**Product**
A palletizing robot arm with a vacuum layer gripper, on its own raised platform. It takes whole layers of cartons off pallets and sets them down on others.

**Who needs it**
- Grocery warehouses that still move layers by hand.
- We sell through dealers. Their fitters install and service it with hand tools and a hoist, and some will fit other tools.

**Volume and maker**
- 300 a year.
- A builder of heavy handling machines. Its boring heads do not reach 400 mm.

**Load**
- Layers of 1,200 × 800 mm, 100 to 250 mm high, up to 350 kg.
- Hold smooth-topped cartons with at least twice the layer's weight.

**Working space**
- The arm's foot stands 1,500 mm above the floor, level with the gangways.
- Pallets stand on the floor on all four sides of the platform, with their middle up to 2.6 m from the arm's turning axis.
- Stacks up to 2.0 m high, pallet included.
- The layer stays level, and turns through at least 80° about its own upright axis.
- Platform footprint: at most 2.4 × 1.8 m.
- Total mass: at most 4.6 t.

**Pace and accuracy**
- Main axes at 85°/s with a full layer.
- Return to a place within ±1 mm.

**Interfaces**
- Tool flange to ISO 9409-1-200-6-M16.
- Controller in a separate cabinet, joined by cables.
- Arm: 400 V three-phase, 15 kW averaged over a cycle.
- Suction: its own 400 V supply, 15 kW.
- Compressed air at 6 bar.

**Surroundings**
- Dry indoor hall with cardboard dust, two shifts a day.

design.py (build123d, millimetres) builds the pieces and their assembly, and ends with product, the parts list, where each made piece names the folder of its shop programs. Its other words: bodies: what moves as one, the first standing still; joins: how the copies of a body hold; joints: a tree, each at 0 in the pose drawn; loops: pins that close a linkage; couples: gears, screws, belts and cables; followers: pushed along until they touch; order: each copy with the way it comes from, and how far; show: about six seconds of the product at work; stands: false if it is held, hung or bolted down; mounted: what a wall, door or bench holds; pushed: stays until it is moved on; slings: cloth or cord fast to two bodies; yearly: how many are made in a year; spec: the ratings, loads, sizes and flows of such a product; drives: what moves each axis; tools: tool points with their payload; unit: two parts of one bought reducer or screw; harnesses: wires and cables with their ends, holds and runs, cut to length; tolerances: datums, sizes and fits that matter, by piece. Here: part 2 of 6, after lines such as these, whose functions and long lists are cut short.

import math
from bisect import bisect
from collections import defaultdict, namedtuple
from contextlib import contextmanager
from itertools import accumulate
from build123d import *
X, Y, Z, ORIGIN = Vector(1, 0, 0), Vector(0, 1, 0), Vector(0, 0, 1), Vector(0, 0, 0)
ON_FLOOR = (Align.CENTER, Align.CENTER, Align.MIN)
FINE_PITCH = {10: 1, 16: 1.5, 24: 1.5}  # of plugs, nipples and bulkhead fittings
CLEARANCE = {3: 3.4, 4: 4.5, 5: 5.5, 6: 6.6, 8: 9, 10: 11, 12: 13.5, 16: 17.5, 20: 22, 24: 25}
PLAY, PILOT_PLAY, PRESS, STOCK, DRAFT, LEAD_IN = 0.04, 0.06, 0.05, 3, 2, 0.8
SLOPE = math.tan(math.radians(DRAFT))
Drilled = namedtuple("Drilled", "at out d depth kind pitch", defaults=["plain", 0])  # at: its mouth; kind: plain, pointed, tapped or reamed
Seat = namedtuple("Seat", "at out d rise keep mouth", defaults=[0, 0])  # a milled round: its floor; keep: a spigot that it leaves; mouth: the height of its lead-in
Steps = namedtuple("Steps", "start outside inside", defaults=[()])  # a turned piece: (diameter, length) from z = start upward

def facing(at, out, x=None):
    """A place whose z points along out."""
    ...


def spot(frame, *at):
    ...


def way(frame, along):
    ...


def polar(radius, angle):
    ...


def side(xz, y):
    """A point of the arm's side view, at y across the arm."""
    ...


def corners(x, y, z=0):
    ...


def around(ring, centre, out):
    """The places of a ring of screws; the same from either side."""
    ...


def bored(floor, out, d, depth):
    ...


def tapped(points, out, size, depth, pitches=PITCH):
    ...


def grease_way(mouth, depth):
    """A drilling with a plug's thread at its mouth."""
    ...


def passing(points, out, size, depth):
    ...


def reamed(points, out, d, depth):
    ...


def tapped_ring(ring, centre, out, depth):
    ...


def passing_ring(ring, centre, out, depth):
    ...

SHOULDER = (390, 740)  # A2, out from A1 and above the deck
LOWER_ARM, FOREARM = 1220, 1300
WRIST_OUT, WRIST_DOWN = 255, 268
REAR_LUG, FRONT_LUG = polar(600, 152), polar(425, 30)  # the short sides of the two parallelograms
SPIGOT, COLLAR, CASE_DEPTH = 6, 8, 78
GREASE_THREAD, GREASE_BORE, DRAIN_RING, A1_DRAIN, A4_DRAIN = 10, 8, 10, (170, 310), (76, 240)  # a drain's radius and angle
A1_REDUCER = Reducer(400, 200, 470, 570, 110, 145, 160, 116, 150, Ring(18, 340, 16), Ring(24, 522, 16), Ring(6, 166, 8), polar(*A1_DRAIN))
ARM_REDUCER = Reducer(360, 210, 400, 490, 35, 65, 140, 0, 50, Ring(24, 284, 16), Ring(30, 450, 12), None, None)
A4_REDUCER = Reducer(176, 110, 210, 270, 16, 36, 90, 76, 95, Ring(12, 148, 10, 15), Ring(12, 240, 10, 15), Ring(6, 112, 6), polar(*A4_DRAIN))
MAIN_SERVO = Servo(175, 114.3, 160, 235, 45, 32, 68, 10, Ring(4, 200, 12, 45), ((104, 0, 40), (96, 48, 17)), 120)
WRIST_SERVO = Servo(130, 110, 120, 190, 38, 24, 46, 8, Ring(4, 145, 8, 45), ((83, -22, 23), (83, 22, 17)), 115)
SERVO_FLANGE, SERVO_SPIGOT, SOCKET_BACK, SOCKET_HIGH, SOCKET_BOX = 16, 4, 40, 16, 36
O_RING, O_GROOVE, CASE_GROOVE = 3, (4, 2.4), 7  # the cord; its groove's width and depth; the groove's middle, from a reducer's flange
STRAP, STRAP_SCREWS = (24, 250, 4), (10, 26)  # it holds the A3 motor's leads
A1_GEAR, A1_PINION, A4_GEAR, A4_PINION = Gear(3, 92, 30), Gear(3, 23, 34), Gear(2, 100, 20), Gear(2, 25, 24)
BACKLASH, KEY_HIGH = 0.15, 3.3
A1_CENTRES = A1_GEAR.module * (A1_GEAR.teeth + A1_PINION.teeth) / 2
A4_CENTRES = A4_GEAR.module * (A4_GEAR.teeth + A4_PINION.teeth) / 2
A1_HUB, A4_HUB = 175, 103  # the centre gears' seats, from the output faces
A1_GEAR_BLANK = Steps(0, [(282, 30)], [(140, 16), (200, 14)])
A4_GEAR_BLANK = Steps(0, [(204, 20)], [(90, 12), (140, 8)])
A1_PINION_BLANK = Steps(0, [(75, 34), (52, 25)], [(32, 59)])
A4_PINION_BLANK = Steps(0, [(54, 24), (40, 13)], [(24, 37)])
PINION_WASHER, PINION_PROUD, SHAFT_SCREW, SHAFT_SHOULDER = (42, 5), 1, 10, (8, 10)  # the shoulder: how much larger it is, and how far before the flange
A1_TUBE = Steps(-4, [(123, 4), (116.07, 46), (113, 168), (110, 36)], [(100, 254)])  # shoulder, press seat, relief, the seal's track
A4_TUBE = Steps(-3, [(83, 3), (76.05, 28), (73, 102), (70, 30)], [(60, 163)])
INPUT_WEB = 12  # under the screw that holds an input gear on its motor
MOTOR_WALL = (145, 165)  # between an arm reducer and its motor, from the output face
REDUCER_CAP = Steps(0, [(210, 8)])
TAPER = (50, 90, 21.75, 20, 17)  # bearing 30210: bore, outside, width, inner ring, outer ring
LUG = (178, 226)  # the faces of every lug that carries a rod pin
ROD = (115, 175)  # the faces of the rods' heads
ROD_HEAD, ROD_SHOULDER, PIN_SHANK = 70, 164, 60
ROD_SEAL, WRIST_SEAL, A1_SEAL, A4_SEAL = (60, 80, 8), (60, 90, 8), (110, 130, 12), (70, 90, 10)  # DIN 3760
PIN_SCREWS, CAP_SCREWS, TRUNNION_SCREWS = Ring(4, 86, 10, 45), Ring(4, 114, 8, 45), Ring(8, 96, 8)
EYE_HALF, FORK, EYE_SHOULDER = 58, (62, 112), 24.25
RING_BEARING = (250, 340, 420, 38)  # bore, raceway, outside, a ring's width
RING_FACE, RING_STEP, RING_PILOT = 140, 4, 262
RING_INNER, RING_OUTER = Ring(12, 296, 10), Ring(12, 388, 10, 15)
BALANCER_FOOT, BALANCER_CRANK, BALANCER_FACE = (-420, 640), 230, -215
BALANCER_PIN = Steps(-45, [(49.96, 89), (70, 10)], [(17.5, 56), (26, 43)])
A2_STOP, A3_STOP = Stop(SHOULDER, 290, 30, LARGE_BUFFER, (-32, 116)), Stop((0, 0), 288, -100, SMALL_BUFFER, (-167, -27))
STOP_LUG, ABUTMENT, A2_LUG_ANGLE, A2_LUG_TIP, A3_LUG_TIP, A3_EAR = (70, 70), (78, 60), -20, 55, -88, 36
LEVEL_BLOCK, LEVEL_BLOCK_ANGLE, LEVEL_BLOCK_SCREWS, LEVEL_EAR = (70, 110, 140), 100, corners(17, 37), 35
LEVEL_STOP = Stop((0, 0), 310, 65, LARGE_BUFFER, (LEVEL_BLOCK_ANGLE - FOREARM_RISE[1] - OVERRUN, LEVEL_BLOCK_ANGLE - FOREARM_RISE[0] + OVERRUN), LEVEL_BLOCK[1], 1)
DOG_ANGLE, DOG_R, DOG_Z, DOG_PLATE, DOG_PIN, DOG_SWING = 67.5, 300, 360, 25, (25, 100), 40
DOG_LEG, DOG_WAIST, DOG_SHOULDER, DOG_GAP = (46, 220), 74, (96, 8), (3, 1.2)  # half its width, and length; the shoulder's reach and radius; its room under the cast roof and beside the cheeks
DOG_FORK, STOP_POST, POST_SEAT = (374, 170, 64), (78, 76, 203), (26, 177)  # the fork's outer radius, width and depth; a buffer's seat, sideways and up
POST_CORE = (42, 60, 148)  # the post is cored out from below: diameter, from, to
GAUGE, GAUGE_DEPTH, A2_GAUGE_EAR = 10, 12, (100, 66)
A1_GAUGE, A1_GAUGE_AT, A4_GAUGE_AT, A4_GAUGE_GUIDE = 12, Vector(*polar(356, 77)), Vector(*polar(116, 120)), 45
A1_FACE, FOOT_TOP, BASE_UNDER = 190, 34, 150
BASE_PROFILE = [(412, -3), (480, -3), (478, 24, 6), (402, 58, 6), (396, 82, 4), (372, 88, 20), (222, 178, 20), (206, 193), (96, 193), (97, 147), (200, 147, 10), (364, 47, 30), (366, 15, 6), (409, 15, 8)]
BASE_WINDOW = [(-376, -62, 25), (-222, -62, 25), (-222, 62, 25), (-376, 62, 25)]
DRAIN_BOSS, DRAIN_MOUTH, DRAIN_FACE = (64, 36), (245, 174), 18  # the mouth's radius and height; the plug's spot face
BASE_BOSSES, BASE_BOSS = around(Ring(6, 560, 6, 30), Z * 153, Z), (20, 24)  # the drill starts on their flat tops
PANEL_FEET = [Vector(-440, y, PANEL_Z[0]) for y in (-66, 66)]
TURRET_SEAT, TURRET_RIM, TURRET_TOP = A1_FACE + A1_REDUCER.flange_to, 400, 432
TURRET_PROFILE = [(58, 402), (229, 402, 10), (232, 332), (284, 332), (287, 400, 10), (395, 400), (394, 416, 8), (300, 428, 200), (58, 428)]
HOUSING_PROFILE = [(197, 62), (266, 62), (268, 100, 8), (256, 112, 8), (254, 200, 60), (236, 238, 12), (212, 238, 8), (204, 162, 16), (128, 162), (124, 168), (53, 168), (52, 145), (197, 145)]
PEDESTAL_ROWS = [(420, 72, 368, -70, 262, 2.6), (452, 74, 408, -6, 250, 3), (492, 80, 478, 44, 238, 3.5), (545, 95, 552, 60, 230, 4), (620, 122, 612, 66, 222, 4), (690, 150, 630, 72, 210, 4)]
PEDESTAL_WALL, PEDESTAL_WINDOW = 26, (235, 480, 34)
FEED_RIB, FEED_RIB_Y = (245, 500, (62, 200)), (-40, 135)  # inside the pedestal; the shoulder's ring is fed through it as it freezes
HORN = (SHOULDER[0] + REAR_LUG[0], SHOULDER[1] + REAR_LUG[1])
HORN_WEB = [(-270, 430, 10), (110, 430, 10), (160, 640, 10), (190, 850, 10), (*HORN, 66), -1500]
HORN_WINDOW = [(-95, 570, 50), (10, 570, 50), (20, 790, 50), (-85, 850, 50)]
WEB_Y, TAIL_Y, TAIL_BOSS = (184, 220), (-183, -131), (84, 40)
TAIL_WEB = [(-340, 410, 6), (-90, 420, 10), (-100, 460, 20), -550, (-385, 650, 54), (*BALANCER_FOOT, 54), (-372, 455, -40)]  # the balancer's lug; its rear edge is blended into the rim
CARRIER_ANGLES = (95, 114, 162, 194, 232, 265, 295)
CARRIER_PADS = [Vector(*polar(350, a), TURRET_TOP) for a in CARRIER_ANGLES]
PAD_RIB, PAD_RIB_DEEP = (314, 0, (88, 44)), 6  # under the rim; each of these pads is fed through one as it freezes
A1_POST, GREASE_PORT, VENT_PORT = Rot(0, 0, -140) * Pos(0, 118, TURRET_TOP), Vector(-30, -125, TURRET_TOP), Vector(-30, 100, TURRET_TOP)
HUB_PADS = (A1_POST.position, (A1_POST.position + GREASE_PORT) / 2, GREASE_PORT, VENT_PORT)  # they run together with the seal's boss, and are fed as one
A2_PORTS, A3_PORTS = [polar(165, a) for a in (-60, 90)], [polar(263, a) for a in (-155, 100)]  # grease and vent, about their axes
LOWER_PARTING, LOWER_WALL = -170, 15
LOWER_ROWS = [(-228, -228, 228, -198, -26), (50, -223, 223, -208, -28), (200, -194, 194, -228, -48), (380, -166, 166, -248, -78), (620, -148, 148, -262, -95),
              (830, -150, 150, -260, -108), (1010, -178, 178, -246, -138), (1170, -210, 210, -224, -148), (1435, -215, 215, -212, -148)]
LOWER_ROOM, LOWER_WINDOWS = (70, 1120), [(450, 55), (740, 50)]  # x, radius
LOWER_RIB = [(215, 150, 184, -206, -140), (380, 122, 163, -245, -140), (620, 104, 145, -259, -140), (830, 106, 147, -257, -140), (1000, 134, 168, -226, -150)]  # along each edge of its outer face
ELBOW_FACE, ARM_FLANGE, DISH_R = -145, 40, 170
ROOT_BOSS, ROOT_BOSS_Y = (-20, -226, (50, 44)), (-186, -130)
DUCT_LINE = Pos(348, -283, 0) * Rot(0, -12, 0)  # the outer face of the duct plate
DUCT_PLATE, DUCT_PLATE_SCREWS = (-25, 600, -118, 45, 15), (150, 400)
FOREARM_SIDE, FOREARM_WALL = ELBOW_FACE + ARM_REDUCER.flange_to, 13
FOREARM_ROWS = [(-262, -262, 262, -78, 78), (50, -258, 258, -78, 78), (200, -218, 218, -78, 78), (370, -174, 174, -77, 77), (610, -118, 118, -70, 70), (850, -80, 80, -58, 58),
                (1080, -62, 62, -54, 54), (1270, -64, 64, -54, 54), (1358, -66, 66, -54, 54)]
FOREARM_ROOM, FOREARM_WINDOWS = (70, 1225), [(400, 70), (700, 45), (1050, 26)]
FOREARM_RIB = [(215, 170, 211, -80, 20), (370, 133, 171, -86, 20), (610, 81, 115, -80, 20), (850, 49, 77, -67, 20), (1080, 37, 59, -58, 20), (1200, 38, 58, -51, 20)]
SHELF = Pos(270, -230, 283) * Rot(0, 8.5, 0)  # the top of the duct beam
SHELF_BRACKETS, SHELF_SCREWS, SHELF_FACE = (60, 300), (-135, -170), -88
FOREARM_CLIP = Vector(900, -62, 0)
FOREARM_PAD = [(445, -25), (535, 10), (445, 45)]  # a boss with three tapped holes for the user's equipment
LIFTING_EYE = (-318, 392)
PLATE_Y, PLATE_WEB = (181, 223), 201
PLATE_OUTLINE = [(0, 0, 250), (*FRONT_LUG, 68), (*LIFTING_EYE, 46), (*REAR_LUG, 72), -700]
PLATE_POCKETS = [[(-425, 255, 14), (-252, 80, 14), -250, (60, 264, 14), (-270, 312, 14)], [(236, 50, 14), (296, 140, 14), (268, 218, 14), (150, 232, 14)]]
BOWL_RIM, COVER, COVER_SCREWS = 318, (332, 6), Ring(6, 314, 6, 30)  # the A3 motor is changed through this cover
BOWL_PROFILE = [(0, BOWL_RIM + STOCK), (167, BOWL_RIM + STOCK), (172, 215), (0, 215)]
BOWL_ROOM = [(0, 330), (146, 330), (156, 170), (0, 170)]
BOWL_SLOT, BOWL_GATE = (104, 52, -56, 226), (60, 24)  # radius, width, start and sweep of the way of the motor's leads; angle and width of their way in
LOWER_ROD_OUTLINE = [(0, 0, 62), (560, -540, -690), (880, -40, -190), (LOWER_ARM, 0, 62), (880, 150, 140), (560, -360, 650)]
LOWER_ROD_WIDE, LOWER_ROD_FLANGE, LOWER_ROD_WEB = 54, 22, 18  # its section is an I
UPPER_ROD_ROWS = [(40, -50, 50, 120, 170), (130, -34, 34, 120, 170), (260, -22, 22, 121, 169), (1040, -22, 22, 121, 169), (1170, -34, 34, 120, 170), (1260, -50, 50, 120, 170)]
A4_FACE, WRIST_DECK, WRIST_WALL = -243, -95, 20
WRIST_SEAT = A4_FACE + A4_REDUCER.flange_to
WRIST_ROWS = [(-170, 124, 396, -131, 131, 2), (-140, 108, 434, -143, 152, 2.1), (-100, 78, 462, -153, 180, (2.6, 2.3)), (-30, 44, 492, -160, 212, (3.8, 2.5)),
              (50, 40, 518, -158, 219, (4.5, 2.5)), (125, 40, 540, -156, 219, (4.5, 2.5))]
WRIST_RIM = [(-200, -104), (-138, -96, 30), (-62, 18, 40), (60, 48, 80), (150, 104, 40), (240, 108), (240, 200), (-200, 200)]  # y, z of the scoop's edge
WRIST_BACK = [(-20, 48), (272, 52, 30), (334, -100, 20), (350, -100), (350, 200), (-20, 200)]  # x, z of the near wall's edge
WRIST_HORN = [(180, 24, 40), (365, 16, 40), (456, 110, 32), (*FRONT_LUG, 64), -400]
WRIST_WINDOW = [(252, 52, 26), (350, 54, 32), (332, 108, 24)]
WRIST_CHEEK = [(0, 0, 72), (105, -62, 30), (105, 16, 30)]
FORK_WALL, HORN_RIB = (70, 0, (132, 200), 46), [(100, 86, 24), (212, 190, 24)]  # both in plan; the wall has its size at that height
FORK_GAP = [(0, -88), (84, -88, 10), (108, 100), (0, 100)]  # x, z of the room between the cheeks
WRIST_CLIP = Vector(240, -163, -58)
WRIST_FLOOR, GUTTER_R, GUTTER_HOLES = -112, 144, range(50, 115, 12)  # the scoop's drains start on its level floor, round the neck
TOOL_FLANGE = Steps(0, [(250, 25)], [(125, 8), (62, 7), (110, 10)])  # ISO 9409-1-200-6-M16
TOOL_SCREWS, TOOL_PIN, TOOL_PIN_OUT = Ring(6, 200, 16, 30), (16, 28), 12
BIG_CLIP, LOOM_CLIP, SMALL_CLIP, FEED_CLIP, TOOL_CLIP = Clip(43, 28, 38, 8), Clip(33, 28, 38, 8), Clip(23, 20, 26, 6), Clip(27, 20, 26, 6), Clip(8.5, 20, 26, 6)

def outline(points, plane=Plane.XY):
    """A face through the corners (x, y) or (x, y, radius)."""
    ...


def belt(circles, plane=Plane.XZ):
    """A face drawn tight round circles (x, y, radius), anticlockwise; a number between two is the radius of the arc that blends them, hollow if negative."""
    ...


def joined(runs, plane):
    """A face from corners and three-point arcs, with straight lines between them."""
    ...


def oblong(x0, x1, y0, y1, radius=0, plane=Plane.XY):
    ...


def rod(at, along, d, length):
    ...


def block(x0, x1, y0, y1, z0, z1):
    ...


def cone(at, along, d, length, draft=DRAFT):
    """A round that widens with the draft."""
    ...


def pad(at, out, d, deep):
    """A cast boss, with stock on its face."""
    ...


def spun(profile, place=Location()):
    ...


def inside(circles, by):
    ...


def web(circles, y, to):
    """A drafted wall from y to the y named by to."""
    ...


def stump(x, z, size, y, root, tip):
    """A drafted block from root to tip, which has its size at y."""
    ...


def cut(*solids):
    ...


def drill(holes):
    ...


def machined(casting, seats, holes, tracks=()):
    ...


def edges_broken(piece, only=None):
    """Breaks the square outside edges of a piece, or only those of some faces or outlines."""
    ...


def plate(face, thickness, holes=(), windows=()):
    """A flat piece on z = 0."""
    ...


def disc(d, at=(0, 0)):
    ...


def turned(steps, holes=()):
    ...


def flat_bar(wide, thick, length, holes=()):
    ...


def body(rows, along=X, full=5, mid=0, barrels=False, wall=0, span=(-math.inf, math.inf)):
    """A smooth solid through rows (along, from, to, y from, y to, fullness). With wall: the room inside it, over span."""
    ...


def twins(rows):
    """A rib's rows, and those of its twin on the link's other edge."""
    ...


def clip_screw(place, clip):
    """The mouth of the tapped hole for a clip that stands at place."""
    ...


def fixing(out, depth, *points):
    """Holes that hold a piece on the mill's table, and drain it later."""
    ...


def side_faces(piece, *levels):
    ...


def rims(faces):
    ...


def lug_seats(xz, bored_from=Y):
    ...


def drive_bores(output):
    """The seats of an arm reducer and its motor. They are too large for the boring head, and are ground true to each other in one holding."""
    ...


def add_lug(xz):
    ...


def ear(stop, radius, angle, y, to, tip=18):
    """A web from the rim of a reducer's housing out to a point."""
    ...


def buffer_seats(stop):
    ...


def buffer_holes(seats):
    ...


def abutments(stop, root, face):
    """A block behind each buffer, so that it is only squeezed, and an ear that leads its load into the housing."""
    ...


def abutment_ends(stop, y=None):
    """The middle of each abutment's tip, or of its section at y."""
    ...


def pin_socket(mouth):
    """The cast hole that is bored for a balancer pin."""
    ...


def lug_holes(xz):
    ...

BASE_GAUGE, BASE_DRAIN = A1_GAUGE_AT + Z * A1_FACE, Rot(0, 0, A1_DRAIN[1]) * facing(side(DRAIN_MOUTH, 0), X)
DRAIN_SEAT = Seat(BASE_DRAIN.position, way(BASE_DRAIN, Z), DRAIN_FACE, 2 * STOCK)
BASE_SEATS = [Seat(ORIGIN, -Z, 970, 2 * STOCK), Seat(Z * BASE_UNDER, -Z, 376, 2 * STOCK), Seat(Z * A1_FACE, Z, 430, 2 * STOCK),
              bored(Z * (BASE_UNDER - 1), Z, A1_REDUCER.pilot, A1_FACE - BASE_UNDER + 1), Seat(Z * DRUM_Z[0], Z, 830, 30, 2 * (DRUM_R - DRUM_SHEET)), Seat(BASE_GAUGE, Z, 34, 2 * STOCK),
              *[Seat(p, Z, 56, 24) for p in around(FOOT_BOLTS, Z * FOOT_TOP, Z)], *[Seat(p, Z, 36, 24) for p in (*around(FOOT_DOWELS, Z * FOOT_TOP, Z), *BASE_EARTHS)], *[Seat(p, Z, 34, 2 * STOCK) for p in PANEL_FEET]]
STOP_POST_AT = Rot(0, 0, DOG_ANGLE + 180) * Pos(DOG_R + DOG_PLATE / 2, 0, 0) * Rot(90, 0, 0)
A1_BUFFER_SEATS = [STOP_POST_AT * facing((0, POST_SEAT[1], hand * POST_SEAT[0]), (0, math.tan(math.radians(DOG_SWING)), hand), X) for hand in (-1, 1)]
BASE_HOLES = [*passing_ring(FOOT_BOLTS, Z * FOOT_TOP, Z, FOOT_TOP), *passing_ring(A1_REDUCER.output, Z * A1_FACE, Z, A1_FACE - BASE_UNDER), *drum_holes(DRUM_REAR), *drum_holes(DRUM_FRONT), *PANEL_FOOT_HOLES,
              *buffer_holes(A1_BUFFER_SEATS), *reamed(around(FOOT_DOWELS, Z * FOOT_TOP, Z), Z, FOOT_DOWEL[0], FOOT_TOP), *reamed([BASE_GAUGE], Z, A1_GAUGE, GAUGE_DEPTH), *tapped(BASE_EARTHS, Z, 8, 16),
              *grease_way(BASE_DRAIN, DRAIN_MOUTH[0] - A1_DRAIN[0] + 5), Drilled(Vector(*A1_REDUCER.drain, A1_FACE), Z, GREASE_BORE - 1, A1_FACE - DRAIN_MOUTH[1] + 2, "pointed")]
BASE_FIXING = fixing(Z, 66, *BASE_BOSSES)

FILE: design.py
def base_casting():
    with BuildPart() as base:
        revolve(outline(BASE_PROFILE, Plane.XZ), Axis.Z)
        extrude(outline(BASE_WINDOW, Plane.XY.offset(200)), 210, dir=-Z, taper=DRAFT, mode=Mode.SUBTRACT)
        post = STOP_POST_AT * stump(0, 0, STOP_POST, STOP_POST[2], 84, STOP_POST[2])
        add([*[pad(p, Z, 28, 32) for p in PANEL_FEET], post.cut(*[seat * block(-50, 50, -50, 50, 0, 40) for seat in A1_BUFFER_SEATS])])
        add([pad(BASE_GAUGE, Z, 28, 104), Rot(0, 0, A1_DRAIN[1]) * Rot(90, 0, 0) * stump(DRAIN_MOUTH[0] + STOCK - DRAIN_BOSS[0] / 2, 0, DRAIN_BOSS, DRAIN_MOUTH[1], BASE_UNDER + 4, A1_FACE - 3)])
        add([cone(p, -Z, *BASE_BOSS, 2 * DRAFT) for p in BASE_BOSSES])
        cut(cone(STOP_POST_AT.position + Z * POST_CORE[1], Z, POST_CORE[0], POST_CORE[2] - POST_CORE[1], -2 * DRAFT))
    return base.part


def make_base():
    return machined(base_casting(), [*BASE_SEATS, DRAIN_SEAT], BASE_HOLES + BASE_FIXING)


A1_MOTOR = Vector(-A1_CENTRES, 0, TURRET_TOP)
A2_BUFFER_SEATS, DOG_AT = buffer_seats(A2_STOP), Rot(0, 0, DOG_ANGLE) * facing((DOG_R, 0, DOG_Z), X)
A2_PORT_SEATS = [side(SHOULDER, MOTOR_WALL[1]) + side(p, 0) for p in A2_PORTS]
A1_GAUGE_TOP = A1_GAUGE_AT + Z * TURRET_TOP
DOG_PIN_HOLE = reamed([spot(DOG_AT, Z * (DOG_FORK[0] - DOG_R))], way(DOG_AT, Z), DOG_PIN[0], DOG_PIN[1] + 2)
TURRET_GAUGES = [*reamed([A1_GAUGE_TOP], Z, A1_GAUGE, TURRET_TOP - TURRET_RIM + DOG_FORK[2]),
                 *reamed([side(SHOULDER, A2_GAUGE_EAR[0]) + side(polar(A2_STOP.radius, 90 + A2_LUG_ANGLE), 0)], Y, GAUGE, A2_GAUGE_EAR[0] - A2_GAUGE_EAR[1])]
A2_BORES = drive_bores(side(SHOULDER, 0))
HORN_CLIP = facing((-172, LUG[1], 800), Y, Z)
TURRET_SEATS = [Seat(Z * TURRET_SEAT, -Z, 580, 2 * STOCK), bored(Z * (TURRET_SEAT + 20), -Z, A1_REDUCER.case, 20),
                Seat(A1_MOTOR, Z, 246, 2 * STOCK), bored(A1_MOTOR - Z * 5, Z, MAIN_SERVO.pilot, 5),
                Seat(Z * TURRET_TOP, Z, 160, 2 * STOCK), bored(Z * (TURRET_TOP - A1_SEAL[2]), Z, *A1_SEAL[1:]),
                *[Seat(p, Z, 56, 2 * STOCK) for p in (*CARRIER_PADS, A1_GAUGE_TOP)], *[Seat(p, Z, 72, 2 * STOCK) for p in HUB_PADS],
                Seat(side(SHOULDER, ARM_REDUCER.flange_to), -Y, 498, 40), *A2_BORES,
                Seat(side(BALANCER_FOOT, BALANCER_FACE), -Y, 104, 2 * STOCK), bored(side(BALANCER_FOOT, BALANCER_FACE - BALANCER_PIN.start), -Y, 50, -BALANCER_PIN.start),
                Seat(side(SHOULDER, MOTOR_WALL[1]), Y, 256, 2 * STOCK), *[Seat(p, Y, 36, 2 * STOCK) for p in A2_PORT_SEATS], *lug_seats(HORN)]
A1_CASE_HOLES = tapped_ring(A1_REDUCER.mount, Z * TURRET_SEAT, -Z, 28)
A1_MOTOR_HOLES = tapped_ring(MAIN_SERVO.mount, A1_MOTOR, Z, 20)
A2_CASE_HOLES = tapped_ring(ARM_REDUCER.mount, side(SHOULDER, ARM_REDUCER.flange_to), -Y, 22)
A2_MOTOR_HOLES = tapped_ring(MAIN_SERVO.mount, side(SHOULDER, MOTOR_WALL[1]), Y, 20)
CARRIER_HOLES = tapped(CARRIER_PADS, Z, 16, 32)
TAIL_HOLE = tapped([side(BALANCER_FOOT, BALANCER_FACE - BALANCER_PIN.start)], -Y, 16, 26)
POST_SCREWS = (X * -13, X * 13)
POST_HOLES = tapped([spot(A1_POST, p) for p in POST_SCREWS], Z, 6, 14)
TURRET_HOLES = [*A1_CASE_HOLES, *A1_MOTOR_HOLES, *A2_CASE_HOLES, *A2_MOTOR_HOLES, *CARRIER_HOLES, *TAIL_HOLE, *POST_HOLES, *lug_holes(HORN),
                *buffer_holes(A2_BUFFER_SEATS), *DOG_PIN_HOLE, *TURRET_GAUGES, *tapped(A2_PORT_SEATS, Y, GREASE_THREAD, MOTOR_WALL[1] - MOTOR_WALL[0], FINE_PITCH),
                *tapped([GREASE_PORT, VENT_PORT], Z, GREASE_THREAD, 30, FINE_PITCH), *tapped([clip_screw(HORN_CLIP, FEED_CLIP)], Y, 6, 14)]
TURRET_SEATS.append(Seat(spot(HORN_CLIP, 0, 10, 0), Y, 66, 2 * STOCK))
TURRET_FIXING = [*fixing(-Z, 30, *[(*polar(380, a), TURRET_RIM) for a in (105, 135, 150, 180, 215, 250, 280, 310)]),
                 *fixing(Y, 38, *[side((x, 485), WEB_Y[1]) for x in range(-60, 60, 22)]),
                 *fixing(Y, 38, *[side(p, WEB_Y[1]) for p in ((-165, 900), (-40, 940), (15, 910), (70, 880), (100, 810), (100, 740), (90, 670), (85, 600), (85, 520), (-195, 660))])]


def dog_fork():
    radius, wide, deep = DOG_FORK
    low, inner, outer = TURRET_RIM - deep, DOG_R - DOG_GAP[1], DOG_R + DOG_PLATE + DOG_GAP[1]
    with BuildPart() as fork:
        add(cone(Z * TURRET_RIM, -Z, 2 * radius, deep, -DRAFT))
        add(Rot(90, 0, 0) * stump(radius, 0, (196, wide), TURRET_RIM, TURRET_RIM, low), mode=Mode.INTERSECT)
        extrude(outline([(inner, TURRET_RIM), (inner - deep * SLOPE, low), (outer + deep * SLOPE, low), (outer, TURRET_RIM)], Plane.XZ), wide, both=True, mode=Mode.SUBTRACT)
    return [Rot(0, 0, DOG_ANGLE) * cheek for cheek in fork.solids()]


def turret_casting():
    housing, fork = facing(side(SHOULDER, 0), Y, -Z), dog_fork()
    with BuildPart() as turret:
        add(body(PEDESTAL_ROWS, Z, mid=None))
        cut(body(PEDESTAL_ROWS, Z, mid=None, wall=PEDESTAL_WALL, span=(TURRET_TOP + 4, 660)).cut(stump(*FEED_RIB, FEED_RIB_Y[1], *FEED_RIB_Y)))
        cut(rod(side(SHOULDER, 0), Y, 460, 300), rod(side(PEDESTAL_WINDOW, 170), Y, 2 * PEDESTAL_WINDOW[2], 120))
        add([spun(TURRET_PROFILE), spun(HOUSING_PROFILE, housing)], clean=False)
        with BuildPart(mode=Mode.PRIVATE) as webs:
            extrude(belt(HORN_WEB, Plane.XZ.offset(-WEB_Y[0])), WEB_Y[1] - WEB_Y[0], dir=Y)
            extrude(belt(HORN_WINDOW), 300, dir=Y, mode=Mode.SUBTRACT)
            extrude(belt(TAIL_WEB, Plane.XZ.offset(-TAIL_Y[0])), TAIL_Y[1] - TAIL_Y[0], dir=Y)
            fillet(webs.edges().filter_by(Plane.XZ), 5)
        add(webs.part, clean=False)
        add([Rot(0, 0, a) * Rot(90, 0, 0) * stump(*PAD_RIB, TURRET_RIM, TURRET_RIM + 2, TURRET_RIM - PAD_RIB_DEEP) for a in CARRIER_ANGLES], clean=False)
        add([*[pad(p, Z, 50, 22) for p in (*CARRIER_PADS, A1_GAUGE_TOP)], *[pad(p, Z, 66, 22) for p in HUB_PADS], pad(A1_MOTOR, Z, 238, 10), pad(Z * TURRET_TOP, Z, 152, 10),
             *[pad(p, Y, 28, 8) for p in A2_PORT_SEATS], pad(side(BALANCER_FOOT, BALANCER_FACE), -Y, *TAIL_BOSS), pad(spot(HORN_CLIP, 0, 10, 0), Y, 56, 12)], clean=False)
        add([*abutments(A2_STOP, 108, ARM_REDUCER.flange_to + 2), ear(A2_STOP, A2_STOP.radius, 90 + A2_LUG_ANGLE, *A2_GAUGE_EAR), *fork], clean=False)
        cut(pin_socket(side(BALANCER_FOOT, BALANCER_FACE)), cone(A1_MOTOR - Z * 40, Z, 82, 50), cone(Z * (TURRET_TOP - 40), Z, 117, 50))
        add_lug(HORN)
    return turret.part


def make_turret():
    piece = machined(turret_casting(), TURRET_SEATS, TURRET_HOLES + TURRET_FIXING)
    return edges_broken(piece, rims(side_faces(piece, BALANCER_FACE, *LUG)))


ELBOW_AT, CRANK_AT = Vector(LOWER_ARM, ELBOW_FACE, 0), Vector(0, BALANCER_FACE, BALANCER_CRANK)
A2_LUG = polar(A2_STOP.radius, A2_LUG_ANGLE)
DUCT_PADS = [spot(DUCT_LINE, x, DUCT_PLATE[4], 0) for x in DUCT_PLATE_SCREWS]
LOWER_ARM_SEATS = [Seat(ORIGIN, Y, 420, 2 * STOCK), bored(-Y * (SPIGOT + 1), Y, ARM_REDUCER.pilot, SPIGOT + 1),
                   Seat(ELBOW_AT, Y, 408, 16), bored(ELBOW_AT - Y * (ARM_FLANGE + 1), Y, ARM_REDUCER.pilot, ARM_FLANGE + 1),
                   Seat(-Y * ARM_FLANGE, -Y, 320, 2 * STOCK), Seat(ELBOW_AT - Y * ARM_FLANGE, -Y, 320, 2 * STOCK),
                   Seat(CRANK_AT, -Y, 100, 2 * STOCK), bored(CRANK_AT - Y * BALANCER_PIN.start, -Y, 50, -BALANCER_PIN.start), *[Seat(p, -Y, 60, 2 * STOCK) for p in DUCT_PADS]]
CRANK_HOLE = tapped([CRANK_AT - Y * BALANCER_PIN.start], -Y, 16, 26)
DUCT_PAD_HOLES = tapped(DUCT_PADS, -Y, 12, 30)
LOWER_ARM_HOLES = [*passing_ring(ARM_REDUCER.output, ORIGIN, Y, ARM_FLANGE), *passing_ring(ARM_REDUCER.output, ELBOW_AT, Y, ARM_FLANGE), *CRANK_HOLE, *DUCT_PAD_HOLES,
                   *reamed([side(A2_LUG, A2_LUG_TIP), (LOWER_ARM - A3_STOP.radius, A3_LUG_TIP, 0)], Y, GAUGE, GAUGE_DEPTH)]
LOWER_ARM_FIXING = fixing(-Y, 40, *[(x + k * (r - 18), -266, 0) for x, r in LOWER_WINDOWS for k in (-1, 1)])


def lower_arm_skin():
    dish = [(0, 0), (DISH_R, 0, 8), (DISH_R + 22, 220), (0, 220)]
    root = [(0, -STOCK), (200, -STOCK), (204, 22, 10), (221, 34, 10), (229, -LOWER_PARTING), (224, 194, 12), (0, 194)]
    head = [(0, -STOCK), (196, -STOCK), (212, 6, 10), (216, ELBOW_FACE - LOWER_PARTING), (210, 62, 16), (0, 62)]
    crank = [(0, STOCK), (44, STOCK), (47, BALANCER_FACE - LOWER_PARTING), (43, -85, 8), (0, -85)]
    with BuildPart() as arm:
        add(body(LOWER_ROWS, mid=LOWER_PARTING, barrels=True))
        for rib in twins(LOWER_RIB):
            add(body(rib, mid=LOWER_PARTING), clean=False)
        add([spun(root, facing(ORIGIN, -Y)), spun(head, facing(ELBOW_AT, -Y, -X))], clean=False)
        add([spun(crank, facing(CRANK_AT, -Y)), *[pad(p, -Y, 52, 19) for p in DUCT_PADS]], clean=False)
        add([Rot(0, -A2_LUG_ANGLE, 0) * stump(A2_STOP.radius, 0, STOP_LUG, A2_STOP.y, -80, A2_LUG_TIP), stump(LOWER_ARM - A3_STOP.radius, 0, STOP_LUG, A3_STOP.y, -138, A3_LUG_TIP)], clean=False)
        add([stump(*ROOT_BOSS, LOWER_PARTING, LOWER_PARTING, y) for y in ROOT_BOSS_Y], clean=False)
        cut(spun(dish, facing(-Y * (ARM_FLANGE + STOCK), -Y)), spun(dish, facing(ELBOW_AT - Y * (ARM_FLANGE + STOCK), -Y)))
        cut(pin_socket(CRANK_AT), cone(ELBOW_AT + Y * 10, -Y, ARM_REDUCER.pilot - 10, 60), cone(-Y * 4, Y, ARM_REDUCER.pilot - 8, 10), cone(-Y * 30, -Y, 220, 20, 30))
    return arm.part


def lower_arm_prints():
    return [cone((x, LOWER_PARTING, 0), Y, 2 * r + 8, 170, -DRAFT) for x, r in LOWER_WINDOWS]


def lower_arm_core():
    return body(LOWER_ROWS, mid=LOWER_PARTING, wall=LOWER_WALL, span=LOWER_ROOM).cut(rod(ORIGIN, -Y, 420, 300), rod(X * LOWER_ARM, -Y, 400, 300), cone(side(A2_LUG, -92), Y, 100, 60, 20)).fuse(*lower_arm_prints())


def make_lower_arm():
    return machined(lower_arm_skin().cut(lower_arm_core()), LOWER_ARM_SEATS, LOWER_ARM_HOLES + LOWER_ARM_FIXING)


A3_MOTOR = Y * (ELBOW_FACE + MOTOR_WALL[1])
A3_BUFFER_SEATS, A3_PORT_SEATS = buffer_seats(A3_STOP), [facing(side(p, -3), side(p, 0), Y) for p in A3_PORTS]
LEVEL_BUFFER_SEATS = buffer_seats(LEVEL_STOP)
SHELF_Y = SHELF_FACE - SHELF.position.Y
SHELF_PADS = [spot(SHELF, x, SHELF_Y, sum(SHELF_SCREWS) / 2) for x in SHELF_BRACKETS]
FOREARM_CLIP_AT = facing(FOREARM_CLIP, -Y)
A3_BORES = drive_bores(Y * ELBOW_FACE)
FOREARM_SEATS = [Seat(Y * FOREARM_SIDE, -Y, 508, 2 * STOCK), *A3_BORES, *[Seat(p, -Y, 78, 2 * STOCK) for p in (*SHELF_PADS, spot(FOREARM_CLIP_AT, 0, 18, 0))],
                 Seat(sum(side(p, SHELF_FACE) for p in FOREARM_PAD) / 3, -Y, 164, 2 * STOCK),
                 Seat(Y * RING_FACE, Y, 340, 2 * STOCK), bored(Y * (RING_FACE - SPIGOT - 1), Y, RING_PILOT, SPIGOT + 1), Seat(A3_MOTOR, Y, 240, 2 * STOCK),
                 *[s for out in (Y, -Y) for s in (Seat(X * FOREARM + out * EYE_HALF, out, 136, 2 * STOCK), bored(X * FOREARM + out * EYE_SHOULDER, out, TAPER[1] - PRESS, EYE_HALF - EYE_SHOULDER))]]
A3_CASE_HOLES = tapped_ring(ARM_REDUCER.mount, Y * FOREARM_SIDE, -Y, 22)
A3_MOTOR_HOLES = tapped_ring(MAIN_SERVO.mount, A3_MOTOR, Y, 20)
RING_INNER_HOLES = tapped_ring(RING_INNER, Y * RING_FACE, Y, 20)
SHELF_HOLES = tapped([spot(SHELF, x, SHELF_Y, z) for x in SHELF_BRACKETS for z in SHELF_SCREWS], -Y, 10, 16)
FOREARM_HOLES = [*A3_CASE_HOLES, *A3_MOTOR_HOLES, *RING_INNER_HOLES, *SHELF_HOLES, *buffer_holes(A3_BUFFER_SEATS + LEVEL_BUFFER_SEATS), *tapped([clip_screw(FOREARM_CLIP_AT, BIG_CLIP)], -Y, 8, 14),
                 *reamed([(0, -A3_EAR, -A3_STOP.radius)], -Y, GAUGE, A3_EAR), *tapped([side(p, SHELF_FACE) for p in FOREARM_PAD], -Y, 10, 16),
                 *[h for p in A3_PORT_SEATS for h in grease_way(p, 75)]]
FOREARM_FIXING = fixing(-Y, 44, *[(x, -80, k * (r - 16)) for x, r in FOREARM_WINDOWS[::2] for k in (-1, 1)])


def forearm_skin():
    hub = [(0, FOREARM_SIDE - STOCK), (252, FOREARM_SIDE - STOCK), (263, 0), (254, 76, 14), (0, 76)]
    collar = [(120, 10), (170, 10), (164, RING_FACE + STOCK), (120, RING_FACE + STOCK)]
    groove = [(168, 22, 10), (212, 22, 10), (218, 100), (162, 100)]
    eye = [(0, -EYE_HALF - STOCK), (63, -EYE_HALF - STOCK), (67, 0), (63, EYE_HALF + STOCK), (0, EYE_HALF + STOCK)]
    with BuildPart() as arm:
        add(body(FOREARM_ROWS, full=7, barrels=True))
        for rib in twins(FOREARM_RIB):
            add(body(rib, full=7), clean=False)
        add([spun(hub, facing(ORIGIN, Y)), spun(eye, facing(X * FOREARM, Y, -X))], clean=False)
        for boss in (*[pad(p, -Y, 68, 44) for p in (*SHELF_PADS, spot(FOREARM_CLIP_AT, 0, 18, 0))], *abutments(A3_STOP, 0, -A3_EAR), ear(A3_STOP, A3_STOP.radius, -90, 0, -A3_EAR),
                     *abutments(LEVEL_STOP, 0, LEVEL_EAR), web([(*p, 18) for p in FOREARM_PAD], -50, SHELF_FACE - STOCK)):
            add(boss, clean=False)
        cut(spun(groove, facing(ORIGIN, Y)))
        add(spun(collar, facing(ORIGIN, Y)), clean=False)
        cut(cone(ORIGIN, -Y, ARM_REDUCER.case - 11, 90), cone(A3_MOTOR + Y * STOCK, Y, 248, 130), cone(-Y, Y, 104, 30),
            *[cone(X * FOREARM, out, 78, 70) for out in (Y, -Y)])
    return arm.part


def forearm_prints():
    return [cone((x, 0, 0), Y, 2 * r + 4, 135, -DRAFT) for x, r in FOREARM_WINDOWS]


def forearm_core():
    """Its corners are fuller behind the two ribs, which evens the wall"""
    return body(FOREARM_ROWS, full=(7, 9), wall=FOREARM_WALL, span=FOREARM_ROOM).cut(rod(-Y * 100, Y, 486, 200), cone(spot(A3_BUFFER_SEATS[1], -Z * ABUTMENT[1] / 2) + Y * 50, -Y, 100, 40, 20)).fuse(*forearm_prints())


def make_forearm():
    piece = machined(forearm_skin().cut(forearm_core()), FOREARM_SEATS, FOREARM_HOLES + FOREARM_FIXING)
    gauge_ear = side_faces(piece, 0, -A3_EAR).sort_by_distance((0, -A3_EAR / 2, -A3_STOP.radius))[:2]
    return edges_broken(piece, gauge_ear + rims(side_faces(piece, EYE_HALF, -EYE_HALF, FOREARM_SIDE, SHELF_FACE, *(abutment_ends(stop)[0].Y for stop in (A3_STOP, LEVEL_STOP)))))


RING_SEAT = RING_FACE + RING_STEP + RING_BEARING[3]
ELBOW_PLATE_SEATS = [Seat(Y * LUG[0], -Y, 490, 2 * STOCK), bored(Y * RING_SEAT, -Y, RING_BEARING[2], RING_SEAT - LUG[0]), *lug_seats(REAR_LUG, -Y), *lug_seats(FRONT_LUG, -Y),
                     Seat(Y * (RING_SEAT + 38), Y, 416, 2 * STOCK, 360), Seat(Y * BOWL_RIM, Y, 344, 2 * STOCK)]
ELBOW_CLIP = facing((-200, LUG[1], 362), Y, X)
ELBOW_PLATE_SEATS.append(Seat(spot(ELBOW_CLIP, 0, 10, 0), Y, 66, 2 * STOCK))
LEVEL_BLOCK_XZ = polar(LEVEL_STOP.radius, LEVEL_BLOCK_ANGLE)
LEVEL_BLOCK_AT, LEVEL_BLOCK_HOLES = facing(side(LEVEL_BLOCK_XZ, LUG[0]), -Y, side(LEVEL_BLOCK_XZ, 0)), tapped(LEVEL_BLOCK_SCREWS, -Z, 16, 36)
ELBOW_PLATE_SEATS += lug_seats(LEVEL_BLOCK_XZ)[:2]
COVER_HOLES = tapped_ring(COVER_SCREWS, Y * BOWL_RIM, Y, 14)
ELBOW_PLATE_HOLES = [*COVER_HOLES, *passing_ring(RING_OUTER, Y * RING_SEAT, -Y, 38), *lug_holes(REAR_LUG), *lug_holes(FRONT_LUG), *tapped([clip_screw(ELBOW_CLIP, FEED_CLIP)], Y, 6, 14),
                     *passing([spot(LEVEL_BLOCK_AT, p) for p in LEVEL_BLOCK_SCREWS], -Y, 16, LUG[1] - LUG[0])]


def elbow_plate_casting():
    with BuildPart() as piece:
        add(web(PLATE_OUTLINE, *PLATE_Y))
        fillet(piece.faces().sort_by(Axis.Y)[-1].edges(), 6)
        cut(*[web(pocket, PLATE_Y[1] + 1, PLATE_WEB) for pocket in PLATE_POCKETS], cone(side(LIFTING_EYE, LUG[0]), Y, 40, 60))
        add([spun(BOWL_PROFILE, facing(ORIGIN, Y)), pad(Y * LUG[0], -Y, 480, STOCK), pad(spot(ELBOW_CLIP, 0, 10, 0), Y, 56, 8)], clean=False)
        add([pad(side(LEVEL_BLOCK_XZ, LUG[0]), -Y, 132, STOCK), pad(side(LEVEL_BLOCK_XZ, LUG[1]), Y, 118, 28)], clean=False)
        cut(spun(BOWL_ROOM, facing(ORIGIN, Y)))
        for xz in (REAR_LUG, FRONT_LUG):
            add_lug(xz)
    return piece.part


def make_elbow_plate():
    piece = machined(elbow_plate_casting(), ELBOW_PLATE_SEATS, ELBOW_PLATE_HOLES)
    return edges_broken(piece, side_faces(piece, *PLATE_Y) + rims(side_faces(piece, *LUG)))


def make_level_block():
    return flat_bar(*LEVEL_BLOCK, LEVEL_BLOCK_HOLES)


def make_elbow_cover():
    radius, wide, start, sweep_angle = BOWL_SLOT
    arcs = [[Vector(*polar(radius + k * wide / 2, start + sweep_angle * f)) for f in (0, 0.5, 1)[::k]] for k in (1, -1)]
    gate = Rot(0, 0, BOWL_GATE[0]) * oblong(radius, COVER[0], -BOWL_GATE[1] / 2, BOWL_GATE[1] / 2)
    return plate(disc(COVER[0]), COVER[1], passing_ring(COVER_SCREWS, ORIGIN, -Z, COVER[1]), [joined(arcs, Plane.XY), gate])


ROD_PARTING = sum(ROD) / 2

def rod_seats(length):
    return [s for x in (0, length) for s in (Seat(Vector(x, ROD[1], 0), Y, 146, 2 * STOCK), Seat(Vector(x, ROD[0], 0), -Y, 146, 2 * STOCK),
                                             bored(Vector(x, ROD_SHOULDER, 0), -Y, TAPER[1] - PRESS, ROD_SHOULDER - ROD[0]), bored(Vector(x, ROD_SHOULDER - 1, 0), Y, ROD_SEAL[1], ROD[1] - ROD_SHOULDER + 1))]


def rod_holes(length):
    return [h for x in (0, length) for h in tapped_ring(CAP_SCREWS, (x, ROD[0], 0), -Y, 18)]


def rod_casting(shank, length):
    half = (ROD[1] - ROD[0]) / 2 + STOCK
    with BuildPart() as piece:
        add(shank, clean=False)
        for x in (0, length):
            at = facing((x, ROD_PARTING, 0), Y)
            add(spun([(0, -half), (ROD_HEAD - 1, -half), (ROD_HEAD + 1, 0), (ROD_HEAD - 1, half), (0, half)], at), clean=False)
            cut(spun([(0, -half), (38, -half), (36, 0), (38, half), (0, half)], at))
    return piece.part


ROD_TIES = [Pos(x, ROD_PARTING, z) * Rot(0, -slope, 0) for x, z, slope in ((330, 110, 19), (850, 150, 0))]  # on its front edge
LOWER_ROD_HOLES = [*rod_holes(LOWER_ARM), *passing([spot(p, 0, LOWER_ROD_WEB / 2, 50) for p in ROD_TIES], Y, 16, LOWER_ROD_WEB)]


def lower_rod_casting():
    """It is bowed to pass the shoulder's and the elbow's drives at the ends of A2."""
    half = LOWER_ROD_WIDE / 2
    with BuildPart() as shank:
        add([web(LOWER_ROD_OUTLINE, ROD_PARTING, ROD_PARTING + half * k) for k in (-1, 1)], clean=False)
        fillet([e for k in (0, -1) for e in shank.faces().sort_by(Axis.Y)[k].edges()], 8)
        cut(*[web(inside(LOWER_ROD_OUTLINE, LOWER_ROD_FLANGE), ROD_PARTING + (half + 1) * k, ROD_PARTING + LOWER_ROD_WEB / 2 * k) for k in (-1, 1)])
    return rod_casting(shank.part, LOWER_ARM)


def upper_rod_casting():
    return rod_casting(body(UPPER_ROD_ROWS, full=4, mid=ROD_PARTING), FOREARM)


def make_lower_rod():
    piece = machined(lower_rod_casting(), rod_seats(LOWER_ARM), LOWER_ROD_HOLES)
    return edges_broken(piece, side_faces(piece, *ROD, *[ROD_PARTING + k * LOWER_ROD_WEB / 2 for k in (-1, 1)]))


def make_upper_rod():
    piece = machined(upper_rod_casting(), rod_seats(FOREARM), rod_holes(FOREARM))
    return edges_broken(piece, side_faces(piece, *ROD))


A4_AT, A4_MOTOR = X * WRIST_OUT, Vector(WRIST_OUT + A4_CENTRES, 0, WRIST_DECK)
WRIST_CLIP_AT, WRIST_GREASE, WRIST_VENT = facing(WRIST_CLIP, -Y), Vector(WRIST_OUT, 75, WRIST_DECK), Vector(WRIST_OUT - 75, 0, WRIST_DECK)
A4_GAUGE_TOP = A4_AT + A4_GAUGE_AT + Z * WRIST_DECK
WRIST_SEATS = [Seat(A4_AT + Z * WRIST_SEAT, -Z, 280, 2 * STOCK), bored(A4_AT + Z * (WRIST_SEAT + 93), -Z, A4_REDUCER.case, 93),
               Seat(A4_MOTOR, Z, 144, 24), *[Seat(A4_MOTOR + p, Z, 68, 45) for p in corners(38, 38)], Seat(A4_AT + Z * WRIST_DECK, Z, 190, 2 * STOCK), bored(A4_MOTOR - Z * 5, Z, WRIST_SERVO.pilot, 5),
               Seat(A4_GAUGE_TOP, Z, 36, 2 * STOCK), bored(A4_AT + Z * (WRIST_DECK - A4_SEAL[2]), Z, *A4_SEAL[1:]), *lug_seats(FRONT_LUG), Seat(spot(WRIST_CLIP_AT, 0, 18, 0), -Y, 76, 2 * STOCK),
               *[s for out in (Y, -Y) for s in (Seat(out * FORK[1], out, 140, 2 * STOCK), bored(out * (FORK[0] - 1), out, PIN_SHANK, FORK[1] - FORK[0] + 1))]]
A4_CASE_HOLES = tapped_ring(A4_REDUCER.mount, A4_AT + Z * WRIST_SEAT, -Z, 22)
A4_MOTOR_HOLES = tapped_ring(WRIST_SERVO.mount, A4_MOTOR, Z, 17)
TRUNNION_HOLES = [tapped_ring(TRUNNION_SCREWS, out * FORK[1], out, 18) for out in (-Y, Y)]
GUIDE_SCREWS = [Vector(x, -80, 0) for x in (-14, 14)]
HOSE_GUIDE_HOLES = tapped([A4_AT + Z * WRIST_DECK + p for p in GUIDE_SCREWS], Z, 6, 10)
WRIST_HOLES = [*HOSE_GUIDE_HOLES, *A4_CASE_HOLES, *A4_MOTOR_HOLES, *TRUNNION_HOLES[0], *TRUNNION_HOLES[1], *lug_holes(FRONT_LUG),
               *tapped([clip_screw(WRIST_CLIP_AT, BIG_CLIP)], -Y, 8, 14), *tapped([WRIST_GREASE, WRIST_VENT], Z, GREASE_THREAD, 19, FINE_PITCH),
               Drilled(A4_GAUGE_TOP, Z, CLEARANCE[GAUGE], WRIST_DECK - WRIST_SEAT - A4_GAUGE_GUIDE, "pointed"), *reamed([A4_AT + A4_GAUGE_AT + Z * WRIST_SEAT], -Z, GAUGE, A4_GAUGE_GUIDE)]
WRIST_FIXING = [*fixing(Z, 55, *[A4_AT + Vector(*polar(GUTTER_R, a), WRIST_FLOOR + 2) for a in GUTTER_HOLES]), *fixing(Y, 44, *[side(p, PLATE_Y[1]) for p in ((410, 100), (450, 125))])]


def wrist_casting():
    neck = [(0, WRIST_SEAT - STOCK), (135, WRIST_SEAT - STOCK), (137, -150), (124, WRIST_DECK + STOCK, 8), (0, WRIST_DECK + STOCK)]
    ribs = [Rot(90, 0, 0) * rib for rib in (stump(*FORK_WALL, WRIST_FLOOR - 4, 140), web([(x, -y, r) for x, y, r in HORN_RIB], WRIST_FLOOR - 4, 140))]
    with BuildPart() as wrist:
        add(body(WRIST_ROWS, Z))
        cut(body(WRIST_ROWS, Z, wall=WRIST_WALL, span=(WRIST_FLOOR, 130)).cut(block(0, 92, FORK[1] - 8, 200, -70, 140), *ribs))
        extrude(outline(WRIST_RIM, Plane.YZ.offset(340)), 260, dir=X, mode=Mode.SUBTRACT, clean=False)
        extrude(outline(WRIST_BACK, Plane.XZ.offset(80)), 120, dir=-Y, mode=Mode.SUBTRACT, clean=False)
        extrude(outline([(-20, 46), (110, 46, 120), (260, 140), (-20, 140)], Plane.XZ.offset(90)), 340, dir=Y, mode=Mode.SUBTRACT, clean=False)
        with BuildPart(mode=Mode.PRIVATE) as ears:
            for y in (FORK[0], -FORK[1] + 4):
                extrude(belt(WRIST_CHEEK, Plane.XZ.offset(-y)), FORK[1] - FORK[0] - 4, dir=Y)
            extrude(belt(WRIST_HORN, Plane.XZ.offset(-PLATE_Y[0])), PLATE_Y[1] - PLATE_Y[0], dir=Y)
            fillet(ears.edges().filter_by(Plane.XZ), 4)
        add(ears.part, clean=False)
        extrude(belt(WRIST_WINDOW, Plane.XZ.offset(-160)), 80, dir=Y, mode=Mode.SUBTRACT, clean=False)
        extrude(outline(FORK_GAP, Plane.XZ), FORK[0] - 1, both=True, mode=Mode.SUBTRACT, clean=False)
        add([spun(neck, Pos(A4_AT)), pad(spot(WRIST_CLIP_AT, 0, 18, 0), -Y, 68, 20), *[pad(out * FORK[1], out, 128, 10) for out in (Y, -Y)]], clean=False)
        add([cone(A4_MOTOR + Z * STOCK, -Z, 165, 26, -12), pad(A4_GAUGE_TOP, Z, 26, 22)], clean=False)
        cut(cone(A4_AT + Z * -112, -Z, A4_REDUCER.case - 12, 100), cone(A4_AT + Z * -120, Z, 76, 40), cone(A4_MOTOR - Z * 50, Z, 60, 60), cone(A4_MOTOR - Z * 62, Z, 30, 13, 45),
            rod(-Y * 130, Y, PIN_SHANK - 8, 260), cone(Y * (FORK[1] + STOCK), Y, 142, 130))
        add_lug(FRONT_LUG)
    return wrist.part


def make_wrist_housing():
    piece = machined(wrist_casting(), WRIST_SEATS, WRIST_HOLES + WRIST_FIXING)
    return edges_broken(piece, rims(side_faces(piece, FORK[1], -FORK[1], WRIST_CLIP.Y, *LUG)))


# ================================================================ Drives
def reducer_case(r, pin_holes=()):
    """The case with its pin ring, which runs in a groove of the carrier."""
    inner, outer, pins = r.carrier / 2 + 0.05, (r.case - PILOT_PLAY) / 2, (0.45 * r.length, 0.75 * r.length)
    with BuildPart() as case:
        revolve(outline([(inner, 6), (outer - 2, 6), (outer, 8), (outer, r.flange_from), (r.flange / 2 - 2, r.flange_from), (r.flange / 2, r.flange_from + 2),
                         (r.flange / 2, r.flange_to), (outer, r.flange_to), (outer, r.length - 2), (outer - 2, r.length),
                         (inner, r.length), (inner, pins[1]), (inner - 12, pins[1]), (inner - 12, pins[0]), (inner, pins[0])], Plane.XZ), Axis.Z)
        groove = r.flange_to + CASE_GROOVE
        revolve(oblong(r.case / 2 - O_GROOVE[1], r.case / 2, groove - O_GROOVE[0] / 2, groove + O_GROOVE[0] / 2, plane=Plane.XZ), Axis.Z, mode=Mode.SUBTRACT)
        drill(passing([p + Z * r.flange_to for p in (*around(r.mount, ORIGIN, Z), *pin_holes)], Z, r.mount.size, r.flange_to - r.flange_from))
    return case.part


def carrier_holes(r):
    return tapped_ring(r.output, ORIGIN, -Z, 2 * r.output.size)


def reducer_carrier(r):
    outer, pins, seat = r.carrier / 2, (0.45 * r.length - 0.05, 0.75 * r.length + 0.05), r.length / 4
    inner, collar = r.shaft / 2 + 0.05, r.shaft / 2 + COLLAR + 1
    socket = [(inner, seat + COLLAR + 0.1), (collar, seat + COLLAR + 0.1), (collar, seat)] if r.hub else [(inner, seat)]  # an arm reducer's input gear slides out
    with BuildPart() as carrier:
        revolve(outline([(r.bore / 2, -SPIGOT), (r.pilot / 2 - 1, -SPIGOT), ((r.pilot - PILOT_PLAY) / 2, 1 - SPIGOT), ((r.pilot - PILOT_PLAY) / 2, 0), (outer, 0), (outer, pins[0]), (outer - 12, pins[0]), (outer - 12, pins[1]), (outer, pins[1]),
                         (outer, r.length), (inner + 2, r.length), (inner, r.length - 2), *socket, (r.bore / 2, seat)], Plane.XZ), Axis.Z)
        drill(carrier_holes(r))
        if r.drain:
            cut(rod((*r.drain, 0), Z, GREASE_BORE, r.length), rod((*r.drain, 0), Z, DRAIN_RING + 2 * O_RING, O_GROOVE[1]))
    return carrier.part


def hub_holes(r, hub):
    return tapped_ring(r.hub, Z * hub, Z, 12)


def hollow_input(r, hub, gear):
    seat = r.length / 4 + 0.05
    return turned(Steps(seat, [(r.shaft + 2 * COLLAR, COLLAR), (r.shaft, hub - 12 - seat - COLLAR), (r.hub.pcd + 3 * r.hub.size, 12), (gear.inside[0][0] - PLAY, SPIGOT)], [(r.bore + 5, hub + SPIGOT - seat)]), hub_holes(r, hub))


def keyway(servo, z0, z1):
    return block(0, servo.shaft / 2 + KEY_HIGH, -servo.key / 2, servo.key / 2, z0, z1)


def make_a1_reducer_case():
    return reducer_case(A1_REDUCER)


def make_a1_reducer_carrier():
    return reducer_carrier(A1_REDUCER)


def make_a1_reducer_input():
    return hollow_input(A1_REDUCER, A1_HUB, A1_GEAR_BLANK)


def make_arm_reducer_case():
    return reducer_case(ARM_REDUCER)


def make_arm_reducer_carrier():
    return reducer_carrier(ARM_REDUCER)


def make_arm_reducer_input():
    tip, top, socket = ARM_REDUCER.length / 4 + 2, MOTOR_WALL[0] + 5, MOTOR_WALL[1] - MAIN_SERVO.reach
    with BuildPart() as shaft:
        add(rod(Z * tip, Z, ARM_REDUCER.shaft, top - tip))
        cut(rod(Z * socket, Z, MAIN_SERVO.shaft, top), keyway(MAIN_SERVO, socket, top), rod(ORIGIN, Z, CLEARANCE[SHAFT_SCREW], top), rod(ORIGIN, Z, 18, socket - INPUT_WEB))
    return shaft.part


def make_a4_reducer_case():
    return reducer_case(A4_REDUCER, [A4_GAUGE_AT])


def make_a4_reducer_carrier():
    return reducer_carrier(A4_REDUCER)


def make_a4_reducer_input():
    return hollow_input(A4_REDUCER, A4_HUB, A4_GEAR_BLANK)


def make_reducer_end_cap():
    return turned(REDUCER_CAP)


def servo_socket(s, k):
    """The mouth of the power (0) or the encoder (1) socket; both look toward the motor's rear."""
    return Vector(*s.sockets[k][:2], s.length - SOCKET_BACK)


def strap_seat(s):
    """The side of the box that carries the sockets."""
    x, y, d = s.sockets[0]
    return facing((x - 4, y - d / 2 - 5, s.length - SOCKET_BACK - SOCKET_HIGH - SOCKET_BOX), -Y)


def strap_holes(s):
    return tapped([spot(strap_seat(s), Y * y) for y in STRAP_SCREWS], -Y, 5, 10)


def o_ring(bore):
    with BuildPart() as ring:
        Torus((bore + O_RING) / 2, O_RING / 2)
    return ring.part


def servo_housing(s):
    with BuildPart() as housing:
        with BuildSketch():
            RectangleRounded(s.square, s.square, 14)
        extrude(amount=SERVO_FLANGE)
        drill(passing_ring(s.mount, Z * SERVO_FLANGE, Z, SERVO_FLANGE))
        with BuildSketch():
            RegularPolygon(s.body / 2, 8, major_radius=False, rotation=22.5)
        extrude(amount=s.length)
        (x, y, d), (x1, y1, _), seat = *s.sockets, strap_seat(s).position
        box = [(0, seat.Y), (x + d / 2 - 6, seat.Y), (x + d / 2 + 0.2, y - 8), (x + d / 2 + 0.2, y + 8), (x1 + 11, y1 + 11), (0, y1 + 11)]
        extrude(outline(box, Plane.XY.offset(seat.Z)), SOCKET_BOX, dir=Z)
        add([rod(ORIGIN, -Z, s.pilot - PLAY, SERVO_SPIGOT), *[rod(servo_socket(s, k), -Z, s.sockets[k][2], SOCKET_HIGH) for k in (0, 1)]])
        groove = (s.o_ring + O_RING) / 2
        revolve(oblong(groove - O_GROOVE[0] / 2, groove + O_GROOVE[0] / 2, 0, O_GROOVE[1], plane=Plane.XZ), Axis.Z, mode=Mode.SUBTRACT)
        drill(strap_holes(s))
        cut(rod(Z * 22, Z, s.body - 16, s.length - 34), rod(ORIGIN, Z, s.shaft + 0.02, s.length), rod(-Z * SERVO_SPIGOT, Z, s.shaft + SHAFT_SHOULDER[0] + PILOT_PLAY, 22 + SERVO_SPIGOT))
    return housing.part


def servo_stator(s):
    return turned(Steps(22, [(s.body - 26, 12), (s.body - 16, s.length - 105), (s.body - 26, 12)], [(0.68 * s.body, s.length - 81)]))


def shaft_hole(s):
    return tapped([-Z * s.reach], -Z, SHAFT_SCREW, 20)


def servo_rotor(s):
    with BuildPart() as rotor:
        add([rod(-Z * s.reach, Z, s.shaft - PLAY, s.reach + s.length + 14), rod(Z * 34, Z, 0.68 * s.body - 2, s.length - 105), rod(Z * 22.05, Z, s.shaft + 12, s.length - 34.1)])
        add(rod(-Z * SHAFT_SHOULDER[1], Z, s.shaft + SHAFT_SHOULDER[0], SHAFT_SHOULDER[1] + 34))
        add(block(0, s.shaft / 2 + 3, -s.key / 2, s.key / 2, 2 - s.reach, -s.reach / 3))
        drill(shaft_hole(s))
    return rotor.part


def servo_brake(s):
    return turned(Steps(s.length - 54, [(s.body - 20, 8), (s.body - 44, 6), (s.body - 16, 28)], [(s.shaft + 13, 42)]))


def servo_encoder(s):
    with BuildPart() as encoder:
        with BuildSketch(Plane.XY.offset(s.length)):
            RegularPolygon(s.body / 2, 8, major_radius=False, rotation=22.5)
        extrude(amount=s.cap / 3, taper=10)
        with Locations((0, 0, s.length)):
            Cylinder(0.3 * s.body, s.cap, align=ON_FLOOR)
        fillet(encoder.edges().sort_by(Axis.Z)[-1], 6)
        cut(rod(Z * s.length, Z, s.shaft + 2, 16))
    return encoder.part


def make_main_servo_housing():
    return servo_housing(MAIN_SERVO)


def make_main_servo_stator():
    return servo_stator(MAIN_SERVO)


def make_main_servo_rotor():
    return servo_rotor(MAIN_SERVO)


def make_main_servo_brake():
    return servo_brake(MAIN_SERVO)


def make_main_servo_encoder():
    return servo_encoder(MAIN_SERVO)


def make_wrist_servo_housing():
    return servo_housing(WRIST_SERVO)


def make_wrist_servo_stator():
    return servo_stator(WRIST_SERVO)


def make_wrist_servo_rotor():
    return servo_rotor(WRIST_SERVO)


def make_wrist_servo_brake():
    return servo_brake(WRIST_SERVO)


def make_wrist_servo_encoder():
    return servo_encoder(WRIST_SERVO)


def toothed(blank, gear, servo=None):
    """Involute teeth of 20 degrees cut into a blank; a pinion has its motor's keyway."""
    pitch, pressure = gear.module * gear.teeth / 2, math.radians(20)
    base, root, tip = pitch * math.cos(pressure), pitch - 1.25 * gear.module, pitch + 1.1 * gear.module

    def flank(radius, hand):
        roll = math.acos(min(base / radius, 1))
        half_gap = (math.pi * gear.module / 2 + BACKLASH) / (2 * pitch) + math.tan(roll) - roll - math.tan(pressure) + pressure
        return Vector(*polar(radius, hand * math.degrees(half_gap)))

    radii = (max(base, root + 0.01), pitch, tip)
    gap = joined([[flank(root, -1)], [flank(r, -1) for r in radii], [flank(r, 1) for r in radii[::-1]], [flank(root, 1)]], Plane.XY)
    with BuildPart() as wheel:
        add(blank)
        with PolarLocations(0, gear.teeth, start_angle=180 / gear.teeth):
            add(Solid.extrude(gap, Z * gear.width), mode=Mode.SUBTRACT)
        if servo:
            cut(keyway(servo, 0, servo.reach))
    return wheel.part


A1_GEAR_HOLES = passing_ring(A1_REDUCER.hub, ORIGIN, -Z, A1_GEAR_BLANK.inside[0][1])
A4_GEAR_HOLES = passing_ring(A4_REDUCER.hub, ORIGIN, -Z, A4_GEAR_BLANK.inside[0][1])


def make_a1_centre_gear():
    return toothed(turned(A1_GEAR_BLANK, A1_GEAR_HOLES), A1_GEAR)


def make_a4_centre_gear():
    return toothed(turned(A4_GEAR_BLANK, A4_GEAR_HOLES), A4_GEAR)


def make_a1_pinion():
    return toothed(turned(A1_PINION_BLANK), A1_PINION, MAIN_SERVO)


def make_a4_pinion():
    return toothed(turned(A4_PINION_BLANK), A4_PINION, WRIST_SERVO)


def make_pinion_washer():
    return plate(disc(PINION_WASHER[0]), PINION_WASHER[1], windows=[disc(CLEARANCE[SHAFT_SCREW])])


def make_motor_strap():
    wide, length, thick = STRAP
    return plate(oblong(-wide / 2, wide / 2, 0, length, 4), thick, windows=[*[disc(CLEARANCE[5], (0, y)) for y in STRAP_SCREWS], *[disc(8, (k * wide / 2, length - 12)) for k in (-1, 1)]])


def make_a1_cable_tube():
    return turned(A1_TUBE)


def make_a4_cable_tube():
    return turned(A4_TUBE)


FLANGE_THICK, FLANGE_SINK = TOOL_FLANGE.outside[0][1], 11
TOOL_HOLES, TOOL_PIN_AT = tapped_ring(TOOL_SCREWS, ORIGIN, -Z, FLANGE_THICK), X * TOOL_SCREWS.pcd / 2
FLANGE_DRAIN = Rot(0, 0, A4_DRAIN[1]) * facing((TOOL_FLANGE.outside[0][0] / 2, 0, FLANGE_THICK / 2), X)
TOOL_FLANGE_FIXING = fixing(Z, FLANGE_THICK, *[(*polar(105, a), FLANGE_THICK) for a in (60, 180, 300)])
